Subject: robotic lawn mowers for the municipal framework tender

We buy for an association of towns and need 3,000 battery-driven robotic lawn mowers a year. They will look after lawns at schools, care homes and cemeteries. Caretakers will tend them, not mechanics. Our ceiling is €2,400 each with battery, without dock.

Boundary wires and docks are already in place. A dock has two sprung contacts, one above the other on its centreline, 111 and 146 mm above the ground. It gives 29.4 V and up to 3 A, for a 25.9 V lithium-ion battery. Its shelter is 520 mm wide, 350 mm high and 750 mm deep inside.

One mower must cover 3,000 m² at least every three days, running day and night, on about 200 W while mowing. It must climb 45% and keep all its wheels on the ground where left and right differ by 20 mm from one end of the mower to the other. Cutting height must be set from the controls, from 30 to 60 mm at least.

Children and visitors will be near. We require EN 50636-2-107, with the blades at rest within two seconds of a stop or a lift. The mower will meet trees at full speed, and its nose must take a push of 400 N. Protection is IP44. It stays outdoors all season, in sun, rain and wet clippings.

One person must be able to carry it, so it may weigh 18 kg at most. A caretaker must be able to change the blades or the battery on site with hand tools in 15 minutes. Because of theft, each mower must report its position over the mobile network.

Please tell us openly where your design has little margin.

The designer's answer:

**1. What slope, dock and lawn ask for**

I budget 14 kg, but my piece-by-piece estimate is about 15.5 kg, so all loads use 152 N. Climbing 45% takes 152 × 0.41 = 62 N, and thick grass adds about 12 N. On 250 mm wheels that is 74 × 0.125 / 2 = 4.6 N m a wheel.

The dock's 29.4 V means seven lithium-ion cells in series (7 × 4.2 V). At 8 A a 7.5 Ah pack mows for 56 minutes, then charges for at least 2.5 hours at up to 3 A. A larger pack would add mass but little lawn, as the dock limits the day's energy. A 250 mm cut at 30 m/min sweeps 450 m²/h, or about 2,900 m² a day.

**2. Four wheels that stay on the ground**

A rigid frame on four wheels would lift one on a twisted lawn, and with it the grip. A single front caster would cure that, but narrows the base. I split the mower into a rear body with the drive wheels and battery, and a front body with the cutter and two casters. They roll against each other by 4° each way, which is 2 × 164 × sin 4° = 23 mm between the casters.

The joint is a stainless tube, 25 mm outside and 20 mm inside, in two polymer bushes. If the front body's 6.7 kg all hung at the casters, 264 mm ahead of the front bush, the tube would see 17 N m / 905 mm³ = 19 MPa. Four cables pass through its bore; the largest plug is about 15 × 9 mm. The front body's guards roll beside the tyres, so they keep at least 5 mm of running room.

**3. Enough torque, and a nose that stays down**

Driving all four wheels would need two more gearmotors, which would add cost and mass. Each rear wheel has a bought 36 W brushless motor with a 150:1 planetary gearbox: 0.06 × 150 × 0.7 = 6.3 N m, rated 6 and 15 at peak. At 15 N m the shaft's 9 mm flats see at most about 105 MPa in shear. With the whole mower on one wheel, the outer 6901 bearing carries 152 × 43 / 12 = 545 N. A sideways push of 62 N at the tread adds 62 × 125 / 12 = 646 N. The sum, 1.2 kN, stays below the static rating of about 1.5 kN.

The battery sits behind the axle, where it drops out from below. That lightens the nose, so a 76 × 70 × 30 mm steel block of 1.2 kg lies at the front. By estimate the nose then lifts off the casters at about 56%. With 1 kg it would be 53%; the 0.2 kg more has a lever of about 280 mm on such a slope, and the centre of mass lies about 135 mm up, so it adds 0.2 × 280 / (15.5 × 135) = 3%.

**4. Docking by the tail**

The nose carries a moving bumper, so the charging plates go on the tail. They are centred at 111 and 146 mm. At 78 × 18 mm they forgive 39 mm sideways and 9 mm in height.

**5. Cutting on 120 W**

One large bar blade needs more power and throws stones harder. I use a 226 mm disc with six 1 mm blades that stand about 12 mm out of it, driven directly at 2,800 rpm: 0.4 N m × 293 rad/s = 117 W. Each blade is fixed by a screw and a peg. Pivoted blades would yield to a stone, but their gaps pack with wet grass.

The motor sits in a die-cast cup that slides on two 8 mm rods. An M8 screw at 100 rpm moves it 2 mm/s from 25 to 70 mm, and holds its height without current. A rubber bellows keeps clippings out of this mechanism.

**6. Trees, kerbs and hands**

At full speed the mower carries ½ × 15.5 × 0.5² = 1.9 J. The bumper slides 20 mm against two springs that rise from 20 to 150 N together and take 1.7 J; then it stops on the chassis. Most lower obstacles meet a toothed comb, which ends 48 mm above the ground, or the casters. Without the comb's two end teeth, 49 to 56 mm beside each caster would lie open toward the blades. While the casters run straight, they leave 26 mm beside the left one's arm and 33 mm beside the right one's tyre, and about 35 mm beside one that is turned outward. They clear the casters' swing by 3 mm.

When the nose is lifted, the caster stems drop 5 mm and their magnets leave two Hall switches. A stowed handle holds another switch shut, so drawing it cuts the drives. The stop button stands in the open, in a notch of the hatch over the display.

**7. Plastics that suit 3,000 a year**

Thermoformed covers need cheaper tools, but bosses and seats would have to be added by hand. I mould the housings:
- Covers: ASA, for sunlight, about 2.5 mm thick.
- Tub, chassis, comb and guards: PP-GF30, 2.5 to 3 mm thick.
- Rims, cutter disc and guide tower: PA6-GF30.

One fender tool and one drive-flange tool serve both sides.

**8. Dry electronics, high antenna**

The main board lies above the battery under a gasketed lid, and a membrane vent evens the pressure. The satellite and mobile module sits in a pod on the front body, under plastic only. The pod also gives the height motor its headroom.

**Making**
- Injection moulding: housings, rims, casters, disc and cover. Walls are drafted; bearing and bush seats are bored or reamed afterwards.
- Die casting: drive flanges, pivot housing, motor cup; the seats, the circlip's groove and a few threads are machined.
- Turning: shafts, stems, pins, height screw and cutter hub.
- Laser cutting or stamping: brackets, caster arms, plates and blades.
- Rubber moulding: tyres, bellows, pod neck.
- Bought: motors, gearboxes, battery, display, radio, bearings, bushes, seals, connectors and screws.

**Assembly**
1. Fit contact block, pivot housing and both wheel drives to the tub.
2. Fit pivot with its cables, bumper, guards, casters, nose weight and sensor board to the front chassis.
3. Add rods, cup, cutter motor, bellows, cutter hub, tower and height motor, then the front shell with its pod, and last the comb, which covers two of the shell's screws.
4. Lead the cables through the pivot housing, join the bodies and fit the circlip.
5. Fit main board, lid, handle and rear shell.
6. Fit fenders, wheels, cutter disc and battery.

For service, the battery cover has four screws. Once cutter disc, comb and front shell are off, the height motor lifts off, and a screwdriver can then wind the cutter.

**Check against the brief**
- Shelter: met, as it is 750 mm deep, 520 wide and 350 high. The mower is about 660 long, 460 wide (12 mm more on a side where a caster stands outward) and 313 mm high with the handle stowed.
- Dock: met in height (111 and 146 mm) and voltage (29.4 V); docking to be tested.
- 3,000 m² in three days: to be tested. The swept area is about 2.9 times the lawn, less docking time, the slow end of each charge and what the smaller blade circle costs.
- About 200 W: 8 A × 25.9 V = 207 W, to be measured.
- 45% slope: torque is met straight up, 4.6 of 6 N m; a turn on one wheel takes 9.2 N m, which only the 15 N m peak covers; how long the motor bears that heat must be worked out. Thick grass takes about 8% off the nose's lift: a 1 kg weight would leave no margin at 45%, and the 1.2 kg weight brings it to about 48%, which is still little. More weight would cost grip. The tyres need a friction of about 0.54 to climb and, by estimate, up to 0.92 to brake going down nose first, plus about 0.1 for each further kilogram in the nose. Rubber alone won't give 0.92 on wet grass, and a closed band round each tyre's middle would keep its lugs out of the turf. So each tyre has 28 bars right across its tread, 9 to 10 mm wide and 8 mm high. Whether they hold the mower is still open, and to be tested on wet grass. If they don't, the casters need brakes too.
- 20 mm twist: met, 23 mm.
- Cutting height: met, 25 to 70 mm by motor, where 30 to 60 is asked.
- Blade stop after a stop or a lift of the nose: to be tested.
- IP44: missed at the front body, whose eight 3 mm drains let in the 1 mm test wire. They need screens; wire and spray tests follow.
- Season outdoors: not shown. The PC-ABS bumper and the PP fenders and guards stand in the sun like the covers, so they need UV-stabilised grades and a weathering test.
- EN 50636-2-107: missed. The blades don't stop after a lift by the tail alone, as the casters stay loaded. The drive wheels need a few millimetres of drop and lift switches too; how the drives can move in the tub and still seal it must be worked out. The fenders must move from the drives to the tub, or a lift by them would hold the wheels up unnoticed. At the corner round each tyre the guard stands only about 32 mm outside the blades' circle. This circle must shrink until the standard's probe can't reach it. How far, a trial with the probe must show; 10 mm less in diameter costs 4% of the sweep.
- Trees at full speed and 400 N on the nose: to be tested. The wheels must brake away the 0.2 J that the springs leave.
- 18 kg: met by estimate, 15.5 kg. The changes still open in this list must share the 2.5 kg left. At 18 kg, climbing would take 5.3 of 6 N m, and the outer wheel bearing would carry 1.4 of about 1.5 kN, which must still be checked.
- Service in 15 minutes: to be tested. Changing blades takes 11 screws, as the disc must come off first.
- Position report: module fitted, reception to be tested.
- Price: not costed; parts, tools and assembly must be added up against the €2,400 before release. Two driven wheels, shared left and right tools, bought gearmotors and a weight from plain flat bar serve it.
- Also missed: there is no mechanical brake, so a mower switched off on a slope can roll. Each wheel motor needs a spring-applied brake that current releases. Only 17 mm is free between motor and pivot housing, and the motor's cable turns there, so a place for the brake must be worked out. Stones less than 48 mm high can pass under the comb and meet blades that are set low. A second row of teeth, between the casters' swing and the blades, must reach as low as the blades, span their whole circle and ride up and down with them. Fixed at 25 mm, it would catch on roots that a high cut clears. How the height mechanism can bear a blow on this row must be worked out.

**Blades within reach, slopes without hold**

The model that follows doesn't have five changes yet: drive wheels that drop onto lift switches, with the fenders on the tub; a smaller blade circle; brakes on the wheel motors; the second row of teeth; and screens on the front body's drains. All five hold up its release.

design.py (build123d, millimetres) builds the pieces and their assembly, and ends with product, the parts list, where each made piece names the folder of its shop programs. Its other words: bodies: what moves as one, the first standing still; joins: how the copies of a body hold; joints: a tree, each at 0 in the pose drawn; stops: copies that meet at the end of a range; couples: gears, screws, belts and cables; rolls: how it runs on the floor; springs: their two ends; cables: drawn only; order: each copy with the way it comes from, and how far; show: about six seconds of the product at work; along: threaded on before the wire is fixed; slings: cloth or cord fast to two bodies; yearly: how many are made in a year; spec: the ratings, loads, sizes and flows of such a product; drives: what moves each axis; tools: tool points with their payload. Part 1 of 5:

FILE: design.py
"""Articulated robotic lawn mower. x is to its right, y forward, z up; the origin lies under the drive axle."""

import math
from functools import cache

from build123d import *


def both(half):
    """The corners of a symmetric outline, from those of its right half."""
    return [*half, *((-x, *rest) for x, *rest in reversed(half) if x)]


def pairs(*places):
    """Each place on the right, then on the left."""
    return [(side * x, *rest) for x, *rest in places for side in (1, -1)]


def rect(x0, x1, y0, y1, r=0):
    x0, x1 = sorted((x0, x1))
    return [(x0, y0, r), (x1, y0, r), (x1, y1, r), (x0, y1, r)]


def polar(r, angle):
    return r * math.cos(math.radians(angle)), r * math.sin(math.radians(angle))


def ring_of(r, count, start=0):
    return [polar(r, start + 360 * k / count) for k in range(count)]


# Outlines are lists of corners: (x, y) or (x, y, radius).

# Mouldings
SKIN, WALL = 2.5, 3  # covers, chassis parts
BOSS_D = {2.2: 5.5, 2.9: 6.5, 3.5: 8, 4.2: 9}  # by thread-forming screw
PILOT_D = {2.2: 1.7, 2.9: 2.3, 3.5: 2.8, 4.2: 3.3}
CLEAR_D = {2.2: 2.6, 2.5: 2.9, 2.9: 3.3, 3: 3.4, 3.5: 4, 4: 4.5, 4.2: 4.7, 5: 5.5, 6: 6.6}
PILOT_DEPTH = 11.5
TOWER_D, TOWER_DRAFT = 17, 0.7  # hollow screw towers, cored from below
FOAM_T, FOAM_GAP = 3, 2  # gaskets and pads, free and squeezed
MAGNET, MAGNET_SEAT = (6, 3), 6.1  # bonded in their seats
REED = (6, 19)  # a sealed reed switch, bonded in its seat
INSERT_HOLE = (5, 9)  # for a heat-set insert M4
DRAIN_D = 3
KNURL_GRIP = 0.05  # a knurled pin in its moulded hole
COVE, SKIN_COVE, RIB_COVE = 1.5, 1.2, 0.8  # radii of inside corners: in chassis parts, in covers, at thin ribs
SHUT_OFF = 4  # draft of faces on which a mould's halves shut
GATE_ROOM, GATE_POCKET = 0.7, 8  # for the vestige of a gate: its height, and the pocket that takes it

# Axes
AXLE_Z, WHEEL_X = 125, 190
PIVOT_Z, ROLL = 128, 4
CUTTER_Y, CUT_R = 180, 125
CUT_Z, CUT_LOW, CUT_HIGH = 45, 25, 70
CASTER_X, CASTER_Y, CASTER_R, TRAIL = 164, 330, 50, 28
CASTER_DROP, BUMP, STOP_TRAVEL = 5, 20, 3
HINGE_Y, HINGE_Z, HATCH_OPEN = 50, 265, 116
HANDLE_Y, HANDLE_DROOP, HANDLE_SLIDE, HANDLE_SWING = -157, 33, 50, 134
HANDLE_LEAN = 5  # forward of upright, when stowed

# Rear shell
SEAM_Z = 163
REAR_PLAN = both([(85, -167, 150), (148, -135, 12), (148, 65, 12)])
REAR_ROOF = [(-200, 150), (-200, 202), (-118, 210, 35), (-19, 320, 150), (95, 240), (95, 150)]  # (y, z)
ROOF_Y, ROOF_Z, ROOF_R = 4, 121, 150  # centre and radius of its arch
CAMBER_R = 2200  # across the covers
REAR_EDGE_R = 6
GROOVE_X, GROOVE_Y, LEDGE_X, LEDGE_Z = 68, -146, 53.5, 191  # the handle's recess
HINGE_X, HINGE_W, HINGE_BACK, HINGE_FLOOR, HINGE_SCREW_Y = 50, 37, 22, 257, 31
HINGE_PAD_Y, HINGE_PAD_Z = 38, 265  # the raised part of a hinge block, round its screw
HINGE_TOE = 7  # its foot reaches this far ahead of the pin
HINGE_BEVEL = 0.5  # under its foot, to clear the cove in its seat
STOP_Y, STOP_D, STOP_TOP, WELL_D, WELL_Z = 14, 42, 276, 49, 252
WELL_GATE = (0, STOP_Y - 16)  # the surround's gate, over a pocket in the well's floor
SWITCH_D, BUTTON_BOSS = 16, 11  # panel hole of a 16 mm push switch
DISPLAY_TILT, DISPLAY_R = 28, 139.5
DISPLAY_POCKET, DISPLAY_WINDOW = rect(-62, 62, -105, -19, 6), rect(-54, 54, -92.5, -27.5, 2)
GLASS, SCREEN = (121, 92, 2), (105.5, 67.2, 7)  # a 4.3 inch panel behind its glass
DISPLAY_DRAIN, DISPLAY_DRAIN_Z = rect(-10, 10, -112, -102, 2), 221
POWER_Y, POWER_Z, POWER_WELL = -116, 209, 15  # the on/off switch under the hatch
POWER_D, POWER_L, POWER_TRAVEL = 12, 17, 1.5  # panel hole, depth and stroke of a 12 mm push switch
CATCH_Y, CATCH_TOP, CATCH_D, KEEPER_T = -132.5, 206.8, 10, 1  # the two magnets that keep the hatch shut
NOTCH_PLAN, NOTCH_Z = rect(-5, 5, GROOVE_Y - 6, -139.5, 2), 203.5  # for a finger under the hatch's tab
TRIM_PLAN = both([(30, -139, 150), (80.5, -126, 22), (80.5, 100)])
TRIM_W, TRIM_T, TRIM_END = 10, 2.4, 58
TRIM_SCREWS = pairs((75.5, 51), (75.5, -10), (75.5, -87), (48, -129))
REAR_TOWERS = pairs((120, 52, 241), (109.5, -139, 191))  # (x, y, top)
BEZEL_PLAN, BEZEL_T = both([(29.5, -15.5, 29.4), (29.5, 52, 3)]), 1.6
RAIN_PINS, RAIN_GRIP = pairs((9, 46)), 8
DIMPLE_D, DIMPLE_DEPTH, DIMPLE_PITCH, COLLAR_R = 1.3, 0.6, 3.2, 24.4  # on the stop button's surround
WELL_DRAIN, GUTTER_PLAN, GUTTER_Z = (0, STOP_Y + 18), rect(-2, 2, STOP_Y + 15.5, 80, 1.5), 248.5  # lead the well's rain out at the shell's front

# Hatch
HATCH_PLAN = both([(24, -141, 4), (30, -127.5, 4), (69, -117.5, 14), (69, 43, 2), (31, 43, 2), (31, -17, 30.9)])
HATCH_GAP, HATCH_T = 1, 2.2
PILLOW_ANGLES, PILLOW_R, PILLOW_RISE = (-48, -37, -26, -15, -4, 7), 48, 1.7
LUG_R, KNUCKLE_W, KNUCKLE_T, PIN_D = 3.5, 19, 1.5, 3
HATCH_RIM = (1.5, 0.7)  # width and height of the rib round its underside

# Handle
ROD_X, ROD_D, ROD_TAIL, ROD_REACH = 61, 5, 8.5, 78
BAR_D, BAR_HALF = 10, 72
FRICTION_D = 4  # nylon-tipped screws in the ends of the bar
GRIP_FROM, GRIP_TO, GRIP_W, GRIP_T = 55, 94, 13, 12
GRIP_PIN_AT, GRIP_PIN = 66, (2, 10)  # spring pins through grip and rods carry the mower
GRIP_MAGNET = (-38, GRIP_W / 2 - GRIP_TO)  # holds a reed switch shut while the handle is stowed
HANDLE_REED = (GRIP_MAGNET[0], -142.5, 201)

# Rear tub
TUB_PLAN = both([(72, -138, 30), (133, -112, 14), (133, 40, 14)])
TUB_FLOOR, RIM_Z, LID_Z, LID_TOP = 86, 175, 177, 197
LID_SCREWS = pairs((30, 46), (95, 46), (139, -5), (139, -85), (84, -139.5), (28, -144))
LID_SOCKET, LID_SOCKET_D = (-74, -72), 16  # an M12 panel socket, with an M16 neck, for the rear cover's loom
LID_DIP, LID_DIP_Z = rect(-9, 9, -150, POWER_Y + 9, 5), 188  # room for the on/off switch
PAD_X, PAD_Y, PAD_DEPTH = 145, 53, 13  # faces for the drive flanges and the pivot housing
PAD_SCREWS, PAD_BORE = pairs((28, 25), (28, -25)), 44
FIN_X, FIN_FOOT, FIN_GAP = [69.5 + 8 * k for k in range(10)], 98, 12
SUMP_PLAN, SUMP_SIDE = rect(20, 100, -34, 30, 5), [(-50, 95), (-50, 68), (-22, 68, 8), (45, 91), (45, 95)]
SUMP_RIBS = range(-26, 17, 14)  # across the channel between the sumps
BAY_PLAN, BAY_TOP = rect(-90, 90, -114, -52, 6), 143
BAY_Y, BAY_LEAD_X, LEAD_BEND, PACK_SOCKET_Z = -83, 82, 18, 111  # the lead turns under the pack's socket
COVER_PLAN, COVER_Z = rect(-98, 98, -130, -36, 4), 66
COVER_SCREWS = pairs((62, -124), (62, -42))
PACK = (150, 58, 70)  # 7S3P of 18650 cells
BOARD_Z, BOARD_T = 154, 1.6
MAIN_BOARD, MAIN_SCREWS = (-86, 76, -125, -15), pairs((70, -108), (70, -58))
# Connectors by (family, ways). On the main board only the two wheel leads are alike, so none of its plugs fits a socket of another voltage there
CONNECTORS = {"Two way": ("Micro", 2), "Four way": ("Micro", 4), "Six way": ("Micro", 6), "Eight way": ("Micro", 8), "Ten way": ("Micro", 10),
    "Wheel": ("Nano", 8), "Sensor": ("Nano", 10), "Cover": ("Nano", 12)}
FAMILIES = {"Micro": (3, 3.6, 7.4), "Nano": (2.5, 1, 6.4)}  # Micro-Fit 3.0 and Nano-Fit: pitch, end walls, width
SOCKETS = {  # on the main board
    "battery": (60, -84, "Ten way"), "charge": (-8, -114, "Two way"), "right wheel": (60, -30, "Wheel"), "left wheel": (-60, -30, "Wheel"),
    "cutter": (26, -38, "Eight way"), "height": (4, -34, "Six way"), "radio": (-14, -34, "Four way"), "sensors": (-35, -34, "Sensor"), "cover": (*LID_SOCKET, "Cover")}
FRONT_SOCKETS = {"sensors": (0, 335, "Sensor"), "home": (-24, 335, "Two way")}  # on the sensor board
SOCKET_H, PLUG_H = 9.9, 17.6
BLOCK_PLAN, BLOCK_Y, BLOCK_FACE = rect(-46, 46, 80, 157, 6), -150, -183  # (x, z)
BLOCK_SCREWS = pairs((51.5, 100), (51.5, 140))
PLATE, PLATE_Z, STUD_X = (78, 18, 1.5), (111, 146), 25
VENT_Z, VENT_D = 92, 10
STUD_SEAL, VENT_SEAL, SCREW_SEAL, LID_SEAL = (8, 1.1), (12.6, 0.75), (5.6, 0.75), (18.6, 0.75)  # seats of O-rings 4 x 1.5, 10 x 1, 3 x 1 and 16 x 1
LEAD_Z = 149  # hole for the charging leads
REST_Y, REST_FOOT = -170, FIN_FOOT + 6  # rear edge and foot of the wall that the handle's rods lie on
REST_Z = SEAM_Z - (HANDLE_Y - REST_Y) * math.tan(math.radians(HANDLE_DROOP)) - ROD_D / 2 / math.cos(math.radians(HANDLE_DROOP))
RAMP_Y, RAMP_W = (GROOVE_Y - 1.5, -158), 7  # ramps for the rods' tails: y at the flange and at the foot, and width
BUMP_STOPS, BUFFER_STEM = pairs((66, 56)), 4

# Wheel drives: distances from the centre plane
FLANGE, FLANGE_T = (74, 66), 5
GEAR_D, GEAR_FACE, GEAR_L, MOTOR_L, GEAR_RATIO = 42, 142, 52, 55, 150
GEAR_SCREWS = ring_of(18, 4, 45)
BRACKET_SCREW = (0, 29)
SEAT_D, JOURNAL_D, BEARING_X = 24, 12, (144, 156)  # two bearings 6901
NOSE_D, NOSE_X, SEAL_X, LAND_D = 29.5, 169, 164, 15
HEX_AF, HEX_FROM, SHAFT_END, SHAFT_FROM, DRIVE_AF = 17, 171, 194, 130, 9

# Wheels: distances outward from the face where the twin tyres meet
TYRE_R, TYRE_W, LUGS, LUG_H = 125, 35, 28, 8
BEAD_R, BEAD_T, TYRE_BORE = 80, 10, 156  # the tyres are stretched onto the rim
RING_SCREWS, RING_R, RING_T = ring_of(87, 8), (73, 96), 4
DISH_X, DISC_X, DISC_R, DISC_T = -13, -24, (30, 80), 3
DISC_SCREWS = [*ring_of(38, 4, 45), *ring_of(71, 4)]
HUB_R, HUB_FACE, HUB_FROM, HUB_AF, CAP_D, CAP_X = 25, 11, -16, 24, 40, 22
RIM_SLOTS = ((84.8, 89, 18.5), (84.8, 90.6, 11))  # between the inserts' bosses: radii and half angle
HOOK_W, HOOK_BARB, HOOK_SLIT = 6, 0.5, 1.2  # the cap's two hooks

# Fenders, drawn upright and leant back
FENDER_LEAN, FENDER_R, FENDER_PLAN = 27, 139.5, [(155, -113, 22), (230, -113, 34), (230, 113, 34), (155, 113, 22)]
FENDER_SECTION = [(130, 0), (130, FENDER_R), (205, FENDER_R, 70), (260, FENDER_R - 19), (260, 0)]  # (x, radius)
TAB_END, TAB_W, TAB_RISE = 210, 18, 2.5
ARM_W, BRACKET_T, FINGER_END = 12, 3, 174
FINGER_TURNS, FINGER_SCREW_X, BRIDGE_R = (0, 2 * FENDER_LEAN), 166, FENDER_R - 2 * BRACKET_T

# Body joint
PIVOT_D, PIVOT_BORE, PIVOT_FROM = 25, 20, 9
PIVOT_END_D, PIVOT_LEAD_ANGLE = 24, 15  # the circlip's end passes the O-ring freely, and a cone to ISO 3601-2 then opens the ring
HOUSING_D, HOUSING_BORE, HOUSING_Y = 36, 28, (16, 65.5)
PIVOT_PLATE, PIVOT_SCREW_X = (76, 36, 4), 28
PIVOT_SCREWS = pairs((PIVOT_SCREW_X, 9), (PIVOT_SCREW_X, -7))
NUT_BAR = (12, 28, 5)  # tapped, behind the chassis's wall
LOOM = {"cutter": (5.8, 0, 6), "height": (0.8, 5, 4), "radio": (-3, -4.5, 3.5), "sensors": (-6.8, 0, 4)}  # cables in the pivot: (x, z, diameter)
LOOM_GROMMET, LOOM_SLIT = 8, 0.6

# Front shell and chassis
FRONT_Y, FRONT_SEAM, FRONT_FLOOR = 71, 152, 110
FRONT_PLAN = both([(78, FRONT_Y, 8), (78, 289, 18), (209, 289, 38), (209, 362, 36), (60, 390, 200)])
TONGUE_IN, TONGUE_H = 1.4, 3  # the shell laps over a tongue on the chassis
BAND_PLAN = both([(80.5, 68.5, 10), (80.5, 286.5, 72), (211.5, 286.5, 40), (211.5, 364.5, 38), (78, 390, 22), (62, 408, 22), (0, 418, 160)])
DECK, BAND_H, DECK_EDGE_R = [(20, 140), (20, 208), (300, 208, 900), (470, 185), (470, 140)], 16, 5  # (y, z)
HUMP_PLAN = both([(71, 60, 20), (71, 356, 42), (0, 394, 70)])
HUMP_TOP, HUMP_Z = [(20, 180), (20, 241), (262, 241, 130), (420, 192), (420, 180)], 241  # (y, z)
SHIELD = both([(0, 281, 6), (33, 294, 6), (31, 334, 12), (20, 347, 4)])
FRONT_TOWERS = pairs((45, 92, 226), (116, 306, 189), (74, 372, 184))
GUARD_SCREWS = [(67, 90), (67, 180), (67, 240)]
GUARD_RIBS, RIB_X = [y + side * 8 for _, y in GUARD_SCREWS for side in (1, -1)], 90
FRONT_DRAINS = pairs((55, 80), (100, 335), (185, 310), (195, 340))  # one in each bay between the webs
COMB_SCREWS = pairs((56, 372))
WEIGHT, WEIGHT_Y = (76, 70, 30), 348  # a length of flat bar, which keeps the nose down on a 45% slope
WEIGHT_SCREWS, WEIGHT_BORE, WEIGHT_SINK = pairs((22, 0)), 10, 12  # its holes pass over two bosses, and are countersunk for their coves
WEIGHT_PROUD, WEIGHT_WASHER = 0.3, (15, 5.3, 1.2)  # it stands above the bosses, so that the washers clamp it
SENSOR_BOARD, SENSOR_Z, SENSOR_POSTS = (-190, 190, 316, 354), 153, pairs((138, 338), (48, 335))
TYRE_GAP = 6  # running room between a guard and its tyre, beside the sidewall and ahead of the tread
NOOK_X, NOOK_Y = WHEEL_X - TYRE_W - TYRE_GAP, TYRE_R + TYRE_GAP  # the guard's inside corner round the tyre
GUARD_PLAN = [(79.5, 70, 2), (120, 70, 20), (141, 103, 120), (NOOK_X, NOOK_Y, 6), (206, NOOK_Y, 8), (218, 196, 250), (212, 266, 14), (192, 287.5, 6), (79.5, 287.5, 18)]
GUARD_SECTION = [(-20, 0), (-20, FRONT_SEAM), (143, FRONT_SEAM, 3), (149, 131, 3), (165, 126, 20), (280, 114), (280, 0)]  # (radius, z)
GUARD_FOOT = [(60, GUARD_PLAN[0][1], 3), (80, GUARD_PLAN[0][1]), (80, 253, 3), (60, 253, 3)]  # back to the rear wall, which brings the load in
SKIRT_FOOT, SKIRT_END, LIP_Z = 37, 256, 112
ARCH_Y, ARCH_W, ARCH_Z, TOOTH_PITCH, TOOTH_RIB = (162, 194, 226, 258), 28, 70, 32, 3.2

# Pod, drawn level and tipped forward
POD_Y, POD_Z, POD_TIP = 163, 263, 2
POD_PLAN = both([(66, 70, 20), (64, 257, 26)])
POD_CROWN = both([(44, 96, 15), (42, 227, 15)])
POD_SHOULDER, POD_H = 29, 46
INLAY_PLAN, INLAY_SINK = both([(38, 102, 11), (37, 221, 11)]), 1
NECK_PLAN, NECK_TOP = both([(53, 80, 20), (53, 234, 30)]), 268
POD_TOWERS = pairs((29, 108, 293), (29, 205, 290))
RADIO, RADIO_Y, RADIO_Z = (60, 36, 14), 174, 251
RADIO_SCREWS = pairs((35, RADIO_Y))

# Bumper
BUMPER_PLAN = both([(199, 380), (198, 441, 12), (0, 496, 690)])
BUMPER_BACK = [(-230, 340), (230, 340), (230, 408), (172, 408, 3), (0, 462, 520), (-172, 408, 3), (-230, 408)]
BUMPER_Z, BUMPER_Y = (108, 157), 408
POST_X, POST_Z, POST, SOCKET_Y, SOCKET_MOUTH = 183, 136.5, (16, 24), 359, 386
GUIDE_D, GUIDE_Y, SPRING_Y = 8, (340, 432), 418
GUIDE_PIN_Y, GUIDE_PIN = 426, (3, 20)  # spring pins through posts and guides
SIDE_PLAY = 0.6  # more room across, as bumper and chassis shrink and swell unlike
BUMP_MAGNET_Y, MAGNET_TOP = 346, SENSOR_Z - 1
COMB_ROOM = (70, 120, 447)  # half width, top and front of the notch that passes over the comb's shelf

# Casters, about their swivel axis
CASTER_W, CORE_R, CORE_SCREWS = 48, 43, ring_of(34, 6)
ARM_T, ARM_X, ARM_Z, ARM_R = 4, 27, 101, 13
STEM_D, STEM_TOP, STEM_BOSS = 10, MAGNET_TOP, 136
SCRAPER_T, SCRAPER_W, SCRAPER_LEGS, SCRAPER_TIPS = 1.5, 8, (62, 34), (14, 6)
SCRAPER_SCREWS = pairs((9.5, 0))

# Cutter, as set to CUT_Z
CUP_D, CUP_Z, CUP_FLANGE = 66, 72, 146
FOLD_ROOT, FOLD_CREST, FLANKS, BELLOWS_T = 35, 46, 7, 1  # the bellows round the cup, as wide as the motor needs
BELLOWS_RIMS, BEAD_H, CLAMP_GAP = (25, 55), 0.6, 1.2  # radii of its two flanges; their beads are squeezed by a quarter
BELLOWS_PLATE, BELLOWS_PLATE_T = both([(26, CUTTER_Y - 57, 30), (58.5, CUTTER_Y - 37, 8), (58.5, CUTTER_Y + 37, 8), (26, CUTTER_Y + 57, 30)]), 2
BELLOWS_RING = (CUP_D, 29, 1.5)
CUTTER_MOTOR, CUTTER_SHAFT_D, MOTOR_SCREWS = (57, 75), 10, ring_of(19, 4, 45)
MOTOR_PILOT = (25, 2)
GUIDE_RODS, LIFT_Y = pairs((28, 139)), 128  # the rods stand beside the screw, so that the cup does not cock
DRUM_PLAN, DRUM_TOP = both([(22, 106, 14), (44, 124, 16), (44, 238, 14)]), 215
DRUM_SCREWS, DRUM_GLAND, GLAND_D = pairs((53, CUTTER_Y - 30), (53, CUTTER_Y + 30)), (0, 196), 20  # the gland passes the cutter's plug
BREATHER, BREATHER_D = (0, 222), 3  # in the drum's roof, for the air that the bellows pumps
LIFT_SCREWS, NUT_SCREWS, LIFT_PITCH = ring_of(13, 4, 45), pairs((10, 0)), 1.25
FOOT_BUSH, FOOT_Z, HEAD_BUSH, HEAD_Z = (5, 7, 5), 119, (10, 12, 10), 209  # the screw's two bearings, and the faces of their flanges' seats
MOTOR_PLATE, MOTOR_PLATE_Z, PLATE_SCREWS, MOTOR_SPIGOT = (58, 36, 3), 223, pairs((24, 0)), 14.8
HOME, HOME_Z = (-30, 156), 184  # a reed switch that finds the top of the carriage's travel
DISC_RIM, BLADES, BLADE, BLADE_SCREW_R = 113, 6, (48, 18, 1), 88
PEG_R, PEG_D, TIP_HOLLOW = 105, 3, 2  # a peg through each blade, and the hollow in its tip
PEG_CLEAR = 3.6  # the pegs' holes in the disc, ISO 273 coarse, as disc and cover shrink unlike
HUB_SCREWS, HUB_PLATE, CUTTER_HUB_Z = ring_of(12, 4, 45), (37, 2), 55


# ---------------------------------------------------------------- features

ALONG_X = Location(Plane.YZ)  # a sketch's x, y, z lie along y, z, x
ALONG_Y = Location(Plane.XZ)  # a sketch's x, y, z lie along x, z, -y
CUT, KEEP = Mode.SUBTRACT, Mode.INTERSECT


def outline(corners, inset=0, z=0):
    """A closed line through the corners, each rounded to its radius, moved in by inset."""
    points = [Vector(c[0], c[1], z) for c in corners]
    hand = math.copysign(1, sum(p.cross(q).Z for p, q in zip(points, points[1:] + points[:1])))
    bends = []
    for k, p in enumerate(points):
        a, b = (p - points[k - 1]).normalized(), (points[(k + 1) % len(points)] - p).normalized()
        turn = math.atan2(a.cross(b).Z, a.dot(b))
        corner = p + Vector(-a.Y - b.Y, a.X + b.X) * (hand * inset / (1 + a.dot(b)))
        r = corners[k][2] if len(corners[k]) > 2 else 0
        reach = r and max(r - inset * math.copysign(1, turn * hand), 0.4) * math.tan(abs(turn) / 2)
        bends.append((corner - a * reach, a, corner + b * reach))
    edges = []
    for (start, way, end), following in zip(bends, bends[1:] + bends[:1]):
        if (end - start).length > 1e-6:
            edges.append(Edge.make_tangent_arc(start, way, end))
        edges.append(Edge.make_line(end, following[0]))
    return Wire(edges)


def prism(corners, z0, z1, draft=0, inset=0):
    """The outline extruded from z0 to z1; its sides lean in by the draft on the way."""
    if not draft:
        return Solid.extrude(Face(outline(corners, inset, z0)), (0, 0, z1 - z0))
    lean = abs(z1 - z0) * math.tan(math.radians(draft))
    return Solid.make_loft([outline(corners, inset, z0), outline(corners, inset + lean, z1)], ruled=True)


def post(x, y, d, z0, z1, draft=0):
    """A round boss or core pin, d across at z0, that narrows by the draft toward z1."""
    base, h = Plane((x, y, z0), x_dir=(1, 0, 0), z_dir=(0, 0, z1 - z0)), abs(z1 - z0)
    return Solid.make_cone(d / 2, d / 2 - h * math.tan(math.radians(draft)), h, base) if draft else Solid.make_cylinder(d / 2, h, base)


def section(corners, inset=0):
    """A half section (radius, z) to revolve about Z."""
    face = Face(outline(corners, inset))
    return ALONG_Y * (face if min(c[0] for c in corners) >= 0 else (face & Face(outline(rect(0, 900, -900, 900)))).face())


def turned(corners, inset=0):
    return Solid.revolve(section(corners, inset), 360, Axis.Z)


def across(line):
    return Solid.make_loft([Pos(x, 0, -x * x / (2 * CAMBER_R)) * ALONG_X * line for x in (-280, 0, 280)])


def cambered(side, inset=0):
    """A side view (y, z) swept across the mower on the covers' camber."""
    return across(outline(side, inset))


def hexagon(af):
    return ring_of(af / math.sqrt(3), 6)


def rounded(solid, r, keep):
    """Rounds the edges that keep() picks."""
    solid = solid.solid()
    return solid.fillet(r, [e for e in solid.edges() if keep(e) and is_sharp(solid, e)])


def is_sharp(solid, edge):
    faces = [f for f in solid.faces() if any(edge.is_same(e) for e in f.edges())]
    return len(faces) == 2 and faces[0].normal_at(edge @ 0.5).dot(faces[1].normal_at(edge @ 0.5)) < 0.99


def is_level(edge, *heights):
    """Whether the edge lies flat at one of these heights."""
    return any(all(abs((edge @ t).Z - z) < 0.01 for t in (0, 0.3, 1)) for z in heights)


def inside_corners(part, *heights):
    """The sharp inside corners of a part: all of them, or those that lie flat at these heights."""
    normals = {}
    for face in part.faces():
        for edge in face.edges():
            if not heights or is_level(edge, *heights):
                normals.setdefault(edge, []).append(face.normal_at(edge @ 0.5))
    return [edge for edge, sides in normals.items() if sides[0].cross(sides[-1]).dot(edge % 0.5) < -0.2]


def top_of(solid, x, y):
    """The height of a solid's upper face at a place in plan."""
    return max(p.Z for p, _ in solid.find_intersection_points(Axis((x, y, 0), (0, 0, 1))))


def boss(x, y, screw, root, end):
    """A screw boss from its root in a wall to its free end."""
    return post(x, y, BOSS_D[screw], end, root, -0.7)


def pilot(x, y, screw, mouth, way, depth=PILOT_DEPTH):
    return post(x, y, PILOT_D[screw] + 0.1, mouth, mouth + way * depth, 0.55)


def insert_hole(x, y, mouth):
    """For a heat-set insert that goes in from below."""
    return post(x, y, INSERT_HOLE[0], mouth, mouth + INSERT_HOLE[1], 0.55)


def deep_pilot(x, y, mouth, room):
    """A pilot for a 4.2 screw, cored up to the skin that closes this room."""
    return pilot(x, y, 4.2, mouth, 1, top_of(room, x, y) - mouth)


def bush_seat(x, y, d, z0, z1, machined):
    """A reamed bore for a bush at each end; it is cored smaller, half from either side."""
    return [post(x, y, d, z0, z1)] if machined else [post(x, y, d - 0.4, end, (z0 + z1) / 2, 1) for end in (z0, z1)]


def drilled(d, mouth, way, depth, drill_d=None, drill_depth=None):
    """A blind hole on the Z axis with the drill's point; a tapped one is d across for its thread's depth."""
    r, end = (drill_d or d) / 2, drill_depth or depth
    steps = [(0, 0), (d / 2, 0), (d / 2, depth), *([(r, depth), (r, end)] if drill_d else []), (0, end + r / math.tan(math.radians(59)))]
    return turned([(x, mouth + way * z) for x, z in steps])


def web(start, end, t, z0, z1):
    """A drafted rib between two places in plan."""
    way = Vector(end) - Vector(start)
    return Pos(start) * Rot(0, 0, math.degrees(math.atan2(way.Y, way.X))) * prism(rect(0, way.length, -t / 2, t / 2), z0, z1, 0.6)


def tower(x, y, foot, top, inset=0):
    """A hollow screw tower's outside, or with an inset its core."""
    return post(x, y, TOWER_D - 2 * inset, foot, top - inset * WALL / SKIN, TOWER_DRAFT)


# ---------------------------------------------------------------- rear covers

DISPLAY_SEAT = Pos(0, ROOF_Y, ROOF_Z) * Rot(DISPLAY_TILT, 0, 0) * Pos(0, 0, DISPLAY_R)


@cache
def roof(inset=0):
    return cambered(REAR_ROOF, inset)


@cache
def rear_form(inset=0):
    """The rear shell as a solid, or with an inset the room in it."""
    with BuildPart() as form:
        body = prism(REAR_PLAN, SEAM_Z - bool(inset), 290, 2, inset) & roof(inset)
        add(rounded(body, REAR_EDGE_R - inset, lambda e: e.bounding_box().min.Z > LEDGE_Z))
        groove = prism(rect(-GROOVE_X, GROOVE_X, -200, GROOVE_Y, 2), SEAM_Z - 3, 230, -1, -inset)
        add(groove - prism(rect(-LEDGE_X, LEDGE_X, -220, -120), SEAM_Z - 5, LEDGE_Z - inset, 1, inset), mode=CUT)
        if inset == SKIN:
            # Coves where the handle's recess meets roof and wall
            hollows = inside_corners(form.part)
            fillet([e for e in form.edges() if e.bounding_box().max.Z > SEAM_Z and e not in hollows and is_sharp(form.part, e)], SKIN_COVE)
        add(post(0, STOP_Y, WELL_D + 2 * inset, WELL_Z - inset, 280, -2), mode=CUT)
        fillet([e for e in form.edges(Select.LAST) if e.is_closed and e.center().Z > WELL_Z + 1], SKIN_COVE)
        fillet(inside_corners(form.part, WELL_Z - inset), SKIN_COVE + inset)
        for (x,) in pairs((HINGE_X,)):
            recess = prism(rect(x - HINGE_W / 2, x + HINGE_W / 2, HINGE_BACK, 90, 8), HINGE_FLOOR - inset, 280, -2, -0.3 - inset)
            add(recess if inset else rounded(recess, RIB_COVE, lambda e: is_level(e, HINGE_FLOOR)), mode=CUT)
        pocket = prism(DISPLAY_POCKET, 215, 280, -1.5, -inset) & DISPLAY_SEAT * prism(rect(-90, 90, -90, 90), -inset, 60)
        add(rounded(pocket, SKIN_COVE + inset, lambda e: abs((DISPLAY_SEAT.inverse() * Pos(e @ 0.5)).position.Z + inset) < 0.01), mode=CUT)
        add(prism(DISPLAY_DRAIN, DISPLAY_DRAIN_Z - inset, 240, -2, -inset), mode=CUT)
        add(post(0, POWER_Y, POWER_WELL + 2 * inset, POWER_Z - inset, 240, -2), mode=CUT)
        add(prism(GUTTER_PLAN, GUTTER_Z - inset, 280, -1, -inset), mode=CUT)
        add(prism(NOTCH_PLAN, NOTCH_Z - inset, 230, -2, -inset), mode=CUT)
    return form.part


def handle_bar_room():
    return ALONG_X * post(HANDLE_Y, SEAM_Z, BAR_D + 0.3, -BAR_HALF - 0.4, BAR_HALF + 0.4)


def trim_seat(x, y):
    """Height of the flat under a trim screw's head."""
    return round(top_of(roof(-TRIM_T), x, y + 1.5 * math.copysign(1, ROOF_Y - y)), 1)


def make_rear_shell():
    with BuildPart() as shell:
        add(rear_form())
        add(rear_form(SKIN), mode=CUT)
        # Coves behind the handle's ledge, and under the roof round the hinges' seats
        fillet(inside_corners(shell.part, LEDGE_Z), SKIN_COVE)
        fillet([e for e in inside_corners(shell.part) if abs(e.center().X) > WELL_D / 2 and STOP_Y < e.center().Y < HINGE_Y and e.center().Z > HINGE_FLOOR + 1], SKIN_COVE)
        # Bosses under the roof
        bosses = [boss(x, y, 4.2, 275, z) for x, y, z in REAR_TOWERS]
        bosses += [boss(x, y, 2.2, 275, trim_seat(x, y) - 10.5) for x, y in TRIM_SCREWS] + [boss(x, y, 2.9, 275, rain_seat() - RAIN_GRIP) for x, y in RAIN_PINS]
        # Seats of the catch's magnet and of the handle's reed switch
        x, y, z = HANDLE_REED
        cradle = rect(x - REED[0] / 2, x + REED[0] / 2, y, y + REED[1])
        bosses += [post(0, CATCH_Y, CATCH_D + 3.2, CATCH_TOP - MAGNET[1], 215, -1), prism(rect(x - 4.6, x + 4.6, y - 1, y + 10), z - 1, 215, -1)]
        add([b & roof(SKIN / 2) for b in bosses])
        add([post(0, CATCH_Y, CATCH_D + 0.1, CATCH_TOP, NOTCH_Z - SKIN - 1, -1), prism(cradle, z + REED[0] / 2, z - 2, -1, -0.05)], mode=CUT)
        add([boss(x, y, 2.9, HINGE_FLOOR - 1, HINGE_FLOOR - 9) for x, y in pairs((HINGE_X, HINGE_SCREW_Y))])
        add([deep_pilot(x, y, z, roof(SKIN)) for x, y, z in REAR_TOWERS], mode=CUT)
        add([pilot(x, y, 2.2, trim_seat(x, y), -1, 12) for x, y in TRIM_SCREWS], mode=CUT)
        add([post(x, y, CLEAR_D[2.5], rain_seat(), rain_seat() - RAIN_GRIP, -0.55) for x, y in RAIN_PINS], mode=CUT)
        add([pilot(x, y, 2.9, HINGE_FLOOR, -1, 7.5) for x, y in pairs((HINGE_X, HINGE_SCREW_Y))], mode=CUT)
        # Openings for the two switches and the display, saddles for the handle's bar
        add([post(0, STOP_Y, SWITCH_D + 0.3, WELL_Z - 5, WELL_Z + 1), post(0, POWER_Y, POWER_D + 0.2, POWER_Z - 5, POWER_Z + 1)], mode=CUT)
        add(post(*WELL_GATE, GATE_POCKET, WELL_Z, WELL_Z - GATE_ROOM, 10), mode=CUT)
        add(prism(DISPLAY_WINDOW, 215, 275), mode=CUT)
        add(handle_bar_room(), mode=CUT)
    return shell.part


def make_trim():
    with BuildPart() as trim:
        add(prism(TRIM_PLAN, 200, 280, 0.6))
        add(prism(TRIM_PLAN, 199, 281, -0.6, TRIM_W), mode=CUT)
        add(prism(rect(-90, 90, TRIM_END, 110), 199, 281, -1), mode=CUT)
        add(roof(-TRIM_T), mode=KEEP)
        # Lowered where the hatch's tab lies on it
        add(prism(rect(-31, 31, -150, -110), 200, 230, -2) - roof(-HATCH_GAP), mode=CUT)
        # Level seats for the screws
        add([post(x, y, 5.4, trim_seat(x, y), trim_seat(x, y) - 7, -3) for x, y in TRIM_SCREWS])
        add([post(x, y, 4.6, trim_seat(x, y), 285, -3) for x, y in TRIM_SCREWS], mode=CUT)
        add([post(x, y, CLEAR_D[2.2], 195, 285) for x, y in TRIM_SCREWS], mode=CUT)
        add(roof(), mode=CUT)
    return trim.part


def keeper_seat():
    """In the underside of the hatch's tab."""
    (y0, z0), (y1, z1, _) = REAR_ROOF[1:3]
    return Pos(0, CATCH_Y, top_of(roof(-HATCH_GAP), 0, CATCH_Y)) * Rot(math.degrees(math.atan2(z1 - z0, y1 - y0)), 0, 0)


def hinge_pin_room(d):
    return ALONG_X * post(HINGE_Y, HINGE_Z, d, -GROOVE_X - 5, GROOVE_X + 5)


def make_hatch():
    crest = ROOF_R + HATCH_GAP + HATCH_T + PILLOW_RISE
    apex = PILLOW_R / math.cos(math.radians(25))
    pillow = [(-24, apex - 24 * math.tan(math.radians(25))), (24, apex - 24 * math.tan(math.radians(25))), (0, apex, PILLOW_R)]
    with BuildPart() as hatch:
        add(roof(-HATCH_GAP - HATCH_T))
        # Quilted pillows across it
        for angle in PILLOW_ANGLES:
            up, along = polar(crest - PILLOW_R, angle)
            add(across(Pos(ROOF_Y + along, ROOF_Z + up) * Rot(0, 0, -angle) * outline(pillow)))
        add(prism(HATCH_PLAN, 200, 280, 0.6), mode=KEEP)
        # Grip ribs on the tab
        add([prism(rect(x - 1.3, x + 1.3, -138, -127, 1), 207, 222, 1) & roof(-HATCH_GAP - HATCH_T - 1) for x in range(-20, 21, 5)])
        add(roof(-HATCH_GAP), mode=CUT)
        add(keeper_seat() * post(0, 0, CATCH_D + 0.1, KEEPER_T, -1, -7), mode=CUT)
        # Rib round its underside, up to the tab
        rim = prism(HATCH_PLAN, 200, 280, 0.6) - prism(HATCH_PLAN, 199, 281, 0.6, HATCH_RIM[0]) - prism(rect(-80, 80, -150, -122), 199, 281)
        add(rim & roof(-HATCH_GAP - 1) - roof(HATCH_RIM[1] - HATCH_GAP))
        # Boxed knuckles, each of three cells
        lug = [(HINGE_PAD_Y + 1, HINGE_Z + 2.5), (HINGE_Y - 2, HINGE_Z - LUG_R, 3), (HINGE_Y + LUG_R, HINGE_Z - LUG_R, 3.4), (HINGE_Y + LUG_R, HINGE_Z + LUG_R, 3.4),
            (HINGE_PAD_Y + 1, HINGE_Z + LUG_R)]
        cell = (KNUCKLE_W - KNUCKLE_T) / 3
        for (x,) in pairs((HINGE_X,)):
            add(ALONG_X * prism(lug, x - KNUCKLE_W / 2, x + KNUCKLE_W / 2))
            add([Pos(x + k * cell, HINGE_Y, HINGE_Z) * prism(rect((KNUCKLE_T - cell) / 2, (cell - KNUCKLE_T) / 2, -6.5, 1.9), 1.9, -LUG_R - 1, -1)
                for k in (-1, 0, 1)], mode=CUT)
        add(hinge_pin_room(PIN_D + 0.2), mode=CUT)
    return hatch.part


def make_hinge_block():
    """About the middle of its pin in plan, on z = 0."""
    pin_z, ear, screw_y, high = HINGE_Z - HINGE_FLOOR, KNUCKLE_W / 2 + 0.4, HINGE_SCREW_Y - HINGE_Y, HINGE_PAD_Z - HINGE_FLOOR
    back = [(-HINGE_W / 2, HINGE_BACK - HINGE_Y, 8), (HINGE_W / 2, HINGE_BACK - HINGE_Y, 8)]
    pad = [*back, (HINGE_W / 2, HINGE_PAD_Y - HINGE_Y, 1), (-HINGE_W / 2, HINGE_PAD_Y - HINGE_Y, 1)]
    with BuildPart() as block:
        foot = [*back, (HINGE_W / 2, HINGE_TOE, 2), (-HINGE_W / 2, HINGE_TOE, 2)]
        add([prism(foot, HINGE_BEVEL, WALL, 2), prism(foot, HINGE_BEVEL, 0, 45)])
        # Raised pad, cored from below, with a well for the screw
        add(prism(pad, HINGE_BEVEL, high, 2))
        add(prism(pad, 0, high - SKIN, 2, SKIN) - prism(rect(-6, 6, -40, 0), 0, high, -2), mode=CUT)
        add(post(0, screw_y, 7, WALL, high, -2), mode=CUT)
        for side in (1, -1):
            blank = prism(rect(side * (ear - 0.1), side * (ear + 4.2), -8, 8), 1, pin_z + 5, 0.6)
            add(blank & ALONG_X * prism([(-5, 1), (5.5, 1), (4, pin_z + 3.6, 3), (-3.6, pin_z + 3.6, 3)], -20, 20))
        add(ALONG_X * post(0, pin_z, PIN_D - KNURL_GRIP, -20, 20), mode=CUT)
        add(post(0, screw_y, CLEAR_D[2.9], 0, WALL), mode=CUT)
    return block.part


def make_stop_surround():
    front = BEZEL_PLAN[1][1]
    dimples = [(x, STOP_Y + y) for r in (25.7, 27.8) for x, y in ring_of(r, 48) if y < 0.1]
    grid = pairs(*((27.6 - DIMPLE_PITCH * i, STOP_Y + DIMPLE_PITCH * k) for i in range(5) for k in range(1, 12)))
    dimples += [(x, y) for x, y in grid if math.hypot(x, y - STOP_Y) > COLLAR_R + DIMPLE_D]
    with BuildPart() as surround:
        add(prism(BEZEL_PLAN, 255, 280, 1) & roof(-BEZEL_T))
        # Collar round the button, and two ribs at the front edge
        add(post(0, STOP_Y, 2 * COLLAR_R, 268, 280, 1) & roof(-BEZEL_T - 0.8))
        add([prism(rect(x - 0.9, x + 0.9, front - 3, front + 2, 0.7), 261, 270, 1) & roof(-BEZEL_T - 0.8) for x, _ in RAIN_PINS])
        add(roof(), mode=CUT)
        add(post(0, STOP_Y, WELL_D - 0.5, WELL_Z, 280, -2) & roof(-BEZEL_T / 2))
        fillet([e for e in inside_corners(surround.part) if e.is_closed and e.length > math.pi * WELL_D], RIB_COVE)  # under the flange
        fillet(surround.edges().group_by(Axis.Z)[0], COVE)
        add([post(x, y, 5.4, rain_seat(), rain_seat() - 4, -3) - roof() for x, y in RAIN_PINS])
        add(post(0, STOP_Y, WELL_D - 4.5, WELL_Z + SKIN, 280, -2), mode=CUT)
        fillet(inside_corners(surround.part, WELL_Z + SKIN), SKIN_COVE)
        add([post(0, STOP_Y, SWITCH_D + 0.3, WELL_Z, WELL_Z + SKIN), post(*WELL_DRAIN, DRAIN_D, WELL_Z, WELL_Z + SKIN)], mode=CUT)
        # Dimpled rim, and holes for the rain electrodes
        add([post(x, y, DIMPLE_D, top_of(roof(-BEZEL_T), x, y) - DIMPLE_DEPTH, 280) for x, y in dimples], mode=CUT)
        add([post(x, y, CLEAR_D[2.5], 255, 280) for x, y in RAIN_PINS], mode=CUT)
    return surround.part


def rain_seat():
    return round(top_of(roof(-BEZEL_T), *RAIN_PINS[0]) + 1, 1)


def make_stop_button():
    """On z = 0 at its crown; its insert screws onto the switch's plunger."""
    r = STOP_D / 2
    with BuildPart() as button:
        revolve(section([(0, 0), (r - 0.3, -1, 3), (r, -10), (r - 2, -10), (r - 2.3, -3, 1), (5, -2.3), (4.8, -BUTTON_BOSS), (0, -BUTTON_BOSS)]), Axis.Z)
        add(insert_hole(0, 0, -BUTTON_BOSS), mode=CUT)
    return button.part


def make_handle_grip(machined=True):
    """About the swing axis, pointing to -y."""
    outer, inner = ROD_X + GRIP_W / 2, ROD_X - GRIP_W / 2
    plan = both([(outer, -GRIP_TO, 3), (outer, -GRIP_FROM, 1), (inner, -GRIP_FROM, 1), (inner, GRIP_W - GRIP_TO, 3)])
    with BuildPart() as grip:
        add(prism(plan, -GRIP_T / 2, GRIP_T / 2, 1))
        fillet(grip.edges().group_by(Axis.Z)[-1], 0.7)
        # Cored from below
        for x in (-48.75, -16.25, 16.25, 48.75):
            add(prism(rect(x - 15.25, x + 15.25, SKIN - GRIP_TO, GRIP_W - SKIN - GRIP_TO, 1.5), -GRIP_T / 2, GRIP_T / 2 - SKIN, 1), mode=CUT)
        fillet(inside_corners(grip.part, GRIP_T / 2 - SKIN), SKIN_COVE)
        # Seat of the magnet
        x, y = GRIP_MAGNET
        add(prism(rect(x - 5, x + 5, y - 5, y + 5), GRIP_T / 2 - SKIN - MAGNET[1], GRIP_T / 2 - 1, -1))
        add(post(x, y, MAGNET_SEAT, GRIP_T / 2 - SKIN, GRIP_T / 2 - SKIN - MAGNET[1], -1), mode=CUT)
        add([ALONG_Y * post(x, 0, ROD_D - KNURL_GRIP, GRIP_FROM - 1, ROD_REACH) for (x,) in pairs((ROD_X,))], mode=CUT)
        if machined:
            add([Pos(x, -GRIP_PIN_AT) * drilled(GRIP_PIN[0], -GRIP_T / 2, 1, GRIP_PIN[1]) for (x,) in pairs((ROD_X,))], mode=CUT)
    return grip.part


# ---------------------------------------------------------------- front covers

POD_PLACE = Pos(0, POD_Y, POD_Z) * Rot(-POD_TIP, 0, 0) * Pos(0, -POD_Y, 0)


@cache
def deck(inset=0):
    return cambered(DECK, 0).moved(Pos(0, 0, -inset))


@cache
def hump(inset=0):
    """The raised spine under the pod."""
    body = prism(HUMP_PLAN, 190, 250, 14, inset) & ALONG_X * prism(HUMP_TOP, -90, 90, 0, inset)
    return rounded(body, 7 - inset, lambda e: e.bounding_box().min.Z > 192)


@cache
def front_room(inset):
    with BuildPart() as room:
        add([deck(inset), hump(inset)])
        add(prism(FRONT_PLAN, FRONT_SEAM - 1, 250, 0.6, inset - 0.6), mode=KEEP)
    return room.part


def front_hollow():
    """The room in the front shell, with coves where deck and spine meet the wall."""
    def walls(top):
        return prism(FRONT_PLAN, FRONT_SEAM - 1, top, 0.6, SKIN - 0.6)
    return [rounded(deck(SKIN) & walls(215), SKIN_COVE, lambda e: e.bounding_box().min.Z > 160),
        rounded(hump(SKIN) & walls(250), SKIN_COVE, lambda e: e.bounding_box().max.Z > 191)]


@cache
def band_pockets():
    """Cores under the overhangs of the band: the two waist corners and the nose."""
    gap = prism(BAND_PLAN, 174, 210, 0.6, 2.5) - prism(FRONT_PLAN, FRONT_SEAM, 211, -0.6, -0.15)
    reaches = [rect(70, 134, 233, 295), rect(-134, -70, 233, 295), rect(-77, 77, 380, 430)]
    return [rounded(gap & prism(reach, 174, 210, 0.6) & deck(SKIN + 1), 0.6, lambda e: e.bounding_box().min.Z > 180) for reach in reaches]


def make_front_shell():
    with BuildPart() as shell:
        # Deck with its overhanging band, the wall below, and the spine
        add(rounded(prism(BAND_PLAN, 165, 230, 2) & deck(), DECK_EDGE_R, lambda e: e.bounding_box().min.Z > 175))
        add(deck(BAND_H), mode=CUT)
        add(prism(FRONT_PLAN, FRONT_SEAM, 200, -0.6) & deck(BAND_H - 2))
        add(hump() & prism(BAND_PLAN, 165, 250, 2, 0.3) - deck(8))
        fillet([e for e in inside_corners(shell.part) if e.center().Z > 195 and e.center().Y > FRONT_Y + 10], SKIN_COVE)  # round the spine's foot
        add(prism(SHIELD, 205, 245, 3) & hump().moved(Pos(0, 0, 1.2)) - hump(1))
        add([tower(x, y, HUMP_Z - 1, z) for x, y, z in POD_TOWERS])
        fillet([e for e in inside_corners(shell.part, HUMP_Z) if e.is_closed], SKIN_COVE)
        add(prism(NECK_PLAN, HUMP_Z - 1, HUMP_Z + 4, 1, 5.2) - prism(NECK_PLAN, HUMP_Z - 2, HUMP_Z + 5, -1, 7.2))  # locates the neck
        add([boss(x, y, 2.9, HUMP_Z - 1, RADIO_Z) for x, y in RADIO_SCREWS])
        add(front_hollow(), mode=CUT)
        add(band_pockets(), mode=CUT)
        add(prism(FRONT_PLAN, FRONT_SEAM, FRONT_SEAM + TONGUE_H + 0.3, 1, TONGUE_IN - 0.2), mode=CUT)  # rebate for the tongue
        # Bosses, cores and the opening for the height motor
        add([boss(x, y, 4.2, 250, z) & front_room(SKIN / 2) for x, y, z in FRONT_TOWERS])
        add([deep_pilot(x, y, z, front_room(SKIN)) for x, y, z in FRONT_TOWERS], mode=CUT)
        add([tower(x, y, HUMP_Z - 4, z, SKIN) for x, y, z in POD_TOWERS], mode=CUT)
        add([post(x, y, CLEAR_D[4.2], z - 5, z) for x, y, z in POD_TOWERS], mode=CUT)
        add([pilot(x, y, 2.9, RADIO_Z, -1, 9) for x, y in RADIO_SCREWS], mode=CUT)
        add(prism(rect(-18, 18, LIFT_Y - 32, LIFT_Y + 19, 14), HUMP_Z - 4, HUMP_Z + 1), mode=CUT)
    return shell.part

@cache
def pod_form(inset=0):
    """The pod, level, standing on z = 0."""
    lean = POD_SHOULDER * math.tan(math.radians(4))
    rows = [outline(POD_PLAN, inset, -bool(inset)), outline(POD_PLAN, lean + inset, POD_SHOULDER - inset / 2), outline(POD_CROWN, inset / 3, POD_H - inset * 1.2)]
    return rounded(Solid.make_loft(rows, ruled=True), 5 - inset, lambda e: e.bounding_box().min.Z > 5 and e.bounding_box().size.Z < 0.1)


def make_pod_cap():
    with BuildPart() as level:
        add(pod_form())
        # Shallow flutes on the slopes
        flutes = [rect(side * 47, side * 58, y - 1.6, y + 1.6, 1.2) for side in (1, -1) for y in range(POD_Y - 49, POD_Y + 50, 7)]
        flutes += [rect(x - 1.6, x + 1.6, y0, y1, 1.2) for x in range(-28, 29, 7) for y0, y1 in ((79, 92), (231, 246))]
        add(Compound([prism(f, POD_SHOULDER, POD_H, -1) for f in flutes]) - pod_form().moved(Pos(0, 0, -0.7)), mode=CUT)
        add(prism(INLAY_PLAN, POD_H - INLAY_SINK, POD_H + 1, 0, -0.3), mode=CUT)
        add(post(0, POD_Y, GATE_POCKET, POD_H - INLAY_SINK - GATE_ROOM, POD_H, -10), mode=CUT)  # under the inlay's gate
        add(pod_form(SKIN), mode=CUT)
    with BuildPart() as cap:
        add(POD_PLACE * level.part)
        add([boss(x, y, 4.2, 320, z) & POD_PLACE * pod_form(SKIN * 0.7) for x, y, z in POD_TOWERS])
        add([deep_pilot(x, y, z, POD_PLACE * pod_form(SKIN)) for x, y, z in POD_TOWERS], mode=CUT)
    return cap.part


def make_pod_inlay():
    """On z = 0."""
    first, last, count = INLAY_PLAN[0][1], INLAY_PLAN[1][1], 4
    pitch = (last - first + 2) / count
    with BuildPart() as inlay:
        with BuildSketch(Plane.YZ):
            with BuildLine():
                for k in range(count):
                    y = first - 1 + k * pitch
                    ThreePointArc((y, 2), (y + pitch / 2, 3.4), (y + pitch, 2))
                Polyline((last + 1, 2), (last + 1, 0), (first - 1, 0), (first - 1, 2))
            make_face()
        extrude(amount=50, both=True)
        add(prism(INLAY_PLAN, 0, 5, 5), mode=KEEP)
    return inlay.part


def make_pod_neck():
    pleats, depth = 5, 2.5
    step = (NECK_TOP - HUMP_Z - 2) / (2 * pleats)
    with BuildPart() as neck:
        add(Solid.make_loft([outline(NECK_PLAN, depth * (k % 2), HUMP_Z + k * step) for k in range(2 * pleats + 1)], ruled=True))
        add(prism(POD_PLAN, NECK_TOP - 2, NECK_TOP, 0, SKIN - 0.3))  # seals the pod from below
        add(prism(NECK_PLAN, HUMP_Z, NECK_TOP, -0.5, 5), mode=CUT)
    return neck.part


@cache
def bumper_form(inset=0):
    low, high = BUMPER_Z
    body = prism(BUMPER_PLAN, low - 10, high + 10, 0, inset) & ALONG_Y * prism(rect(-260, 260, low, high), -BUMPER_Y + 10, -500, 3, inset)
    return rounded(body, 7 - inset, lambda e: e.bounding_box().max.Y > BUMPER_Y and e.bounding_box().size.Z < 10)


def post_plan(x, wider=0):
    return rect(x - POST[0] / 2 - wider, x + POST[0] / 2 + wider, POST_Z - POST[1] / 2, POST_Z + POST[1] / 2, 2.5)


GUIDE_PIN_Z = POST_Z - POST[1] / 2


def comb_room():
    half, top, front = COMB_ROOM
    return ALONG_Y * prism(rect(-half, half, 90, top), -front, -BUMPER_Y, -3)


def make_bumper(machined=True):
    with BuildPart() as bumper:
        add(bumper_form())
        add(bumper_form(WALL), mode=CUT)
        add([ALONG_Y * prism(rect(x - 0.7, x + 0.7, 100, 165), -BUMPER_Y, -480, -0.5) & bumper_form(WALL / 2) for x in range(-150, 151, 50)])
        fillet(inside_corners(bumper.part), RIB_COVE)
        add([prism(BUMPER_BACK, 90, 170), comb_room()], mode=CUT)
        # Rectangular posts that slide in the chassis, hollow for the springs
        for (x,) in pairs((POST_X,)):
            add(ALONG_Y * prism(post_plan(x), -SOCKET_Y - BUMP, -460, -0.5)
                & prism(BUMPER_PLAN, 90, 170, 0, WALL / 2).fuse(prism(rect(-220, 220, 350, 400), 90, 170)))
            add(ALONG_Y * prism(post_plan(x), -SOCKET_Y - BUMP, -SPRING_Y, 0.5, 1.6), mode=CUT)
            cores = [prism(rect(x - 5.7, x + 5.7, z - 2, z + 2, 1), 1 - SPRING_Y, -460, 0.55) for z in (POST_Z - 8, POST_Z, POST_Z + 8)]
            add([ALONG_Y * core & bumper_form(WALL) for core in (*cores, post(x, POST_Z, GUIDE_D - 1.2, -SPRING_Y, -460, 0.55))], mode=CUT)
            add(ALONG_Y * post(x, POST_Z, GUIDE_D - KNURL_GRIP, -SPRING_Y + 1, -GUIDE_Y[1]), mode=CUT)
            if machined:
                # Hole for the spring pin, and one in the lower wall for its drift
                add([post(x, GUIDE_PIN_Y, GUIDE_PIN[0], GUIDE_PIN_Z - 2, GUIDE_PIN_Z + GUIDE_PIN[1]), post(x, GUIDE_PIN_Y, 6, BUMPER_Z[0], BUMPER_Z[0] + 8)],
                    mode=CUT)
    return bumper.part


@cache
def guard_form(inset=0):
    return prism(GUARD_PLAN, FRONT_SEAM + 1, SKIRT_FOOT - bool(inset), -1, inset) & Pos(0, CUTTER_Y) * turned(GUARD_SECTION, inset)


@cache
def guard_room():
    """The room in the guard, with coves in its corners."""
    plan, side = ([(a, b, *(max(r, SKIN + 2) for r in radius)) for a, b, *radius in corners] for corners in (GUARD_PLAN, GUARD_SECTION[:3]))
    room = prism(plan, FRONT_SEAM + 1, SKIRT_FOOT - 1, -1, SKIN) & Pos(0, CUTTER_Y) * turned(side + GUARD_SECTION[3:], SKIN)
    return rounded(room, COVE, lambda e: e.bounding_box().min.Z > ARCH_Z)


def arch(middle, width, foot, top):
    """A round-headed gap between two teeth, wider at its foot."""
    r = width / 2
    return [(middle - r - 1, foot), (middle + r + 1, foot), (middle + r - 1, top, r - 1.5), (middle - r + 1, top, r - 1.5)]


@cache
def skirt_gaps():
    """All that is cut from the guard's wall to leave a lip, the toothed skirt and the wall at the chassis."""
    skirt = [(196, 110), (240, 110), (240, SKIRT_END), (196, SKIRT_END)]
    spine = rect(60, 90, 60, 300)
    under = prism(rect(60, 250, 50, 310), 20, LIP_Z) - prism(skirt, LIP_Z, 10, 3) - prism(spine, LIP_Z, FRONT_FLOOR - WALL, 3)
    return [under, *(ALONG_X * prism(arch(y, ARCH_W, SKIRT_FOOT - 2, ARCH_Z), 190, 240) for y in ARCH_Y)]


@cache
def grille_slots():
    slot = prism(rect(139, 150, -3.2, 3.2, 1), FRONT_SEAM + 1, 133, 1.5)
    return [Pos(0, CUTTER_Y) * Rot(0, 0, 4.2 * k) * slot for k in range(-10, 11)]


def make_right_guard():
    grille = [polar(r, 3.3 * (k + row % 2 / 2)) for row, r in enumerate(range(91, 138, 7)) for k in range(-16, 17)]
    grille = [(x, CUTTER_Y + y) for x, y in grille if x > 86 and abs(y) < 101]
    grille = [(x, y) for x, y in grille if x > RIB_X + 3 or all(abs(y - rib) > 4.3 for rib in GUARD_RIBS)]
    apron = [(205 - 7 * row, 174 + 8 * k + 4 * (row % 2)) for row in range(7) for k in range(13)]
    apron = [(x, y) for x, y in apron if y > 168 + 1.6 * (205 - x) and math.hypot(x, y - CUTTER_Y) > 172 and x + y < 468 and y < 274]
    with BuildPart() as guard:
        add(guard_form())
        add(guard_room(), mode=CUT)
        # A rib behind each tooth
        fin = [(206, SKIRT_FOOT), (230, SKIRT_FOOT), (230, 130), (200.6, 130), (200.6, LIP_Z)]
        for y in (middle - TOOTH_PITCH / 2 for middle in ARCH_Y):
            add(prism(rect(190, 235, y - TOOTH_RIB / 2, y + TOOTH_RIB / 2), 125, SKIRT_FOOT, 0.55) & ALONG_Y * prism(fin, -y - 2, -y + 2) & guard_form(SKIN / 2))
        fillet(inside_corners(guard.part), SKIN_COVE)
        add(skirt_gaps(), mode=CUT)
        add(prism(GUARD_FOOT, FRONT_FLOOR - WALL, FRONT_FLOOR))  # foot under the chassis
        fillet(inside_corners(guard.part, FRONT_FLOOR), SKIN_COVE)
        # Ribs from under the foot up the inner wall
        knee = [(61, FRONT_FLOOR - 1), (61, 104), (76, 93), (RIB_X + 1, 98), (RIB_X + 1, FRONT_SEAM), (80.5, FRONT_SEAM), (80.5, FRONT_FLOOR - 1)]
        add([prism(rect(58, RIB_X, y - 1.4, y + 1.4), FRONT_SEAM - 1, 92, 0.55) & ALONG_Y * prism(knee, -y - 2, -y + 2) for y in GUARD_RIBS])
        roots = [e for e in inside_corners(guard.part) if any(abs(e.center().Y - y) < 1.5 for y in GUARD_RIBS)]
        fillet([e for e in roots if e.center().X > knee[0][0] + 1], SKIN_COVE)
        add(grille_slots(), mode=CUT)
        add([post(x, y, 4.2, 145, 155) for x, y in grille] + [post(x, y, 4.4, 114, 130) for x, y in apron], mode=CUT)
        add([post(x, y, CLEAR_D[4.2], 100, 115) for x, y in GUARD_SCREWS], mode=CUT)
    return guard.part


def make_left_guard():
    with BuildPart() as guard:
        add(mirror(make_right_guard(), Plane.YZ, mode=Mode.PRIVATE))
    return guard.part


COMB_Y, COMB_HALF, COMB_FOOT = 394, 84, 48
COMB_BACK = 322  # the shelf's heel, which bears on the chassis's floor when the teeth meet a kerb
COMB_TEETH = [TOOTH_PITCH * (k - 2.5) for k in range(6)]
COMB_END = 103  # one more tooth at each end splits the gap beside the caster, clear of its swing


def comb_gaps():
    last = COMB_TEETH[-1]
    places = [(x + TOOTH_PITCH / 2, 27) for x in COMB_TEETH[:-1]] + [(x, COMB_END - last - 5) for (x,) in pairs(((COMB_END + last) / 2,))]
    return [ALONG_Y * prism(arch(x, width, COMB_FOOT - 2, 76), -COMB_Y + 6, -COMB_Y - 6) for x, width in places]
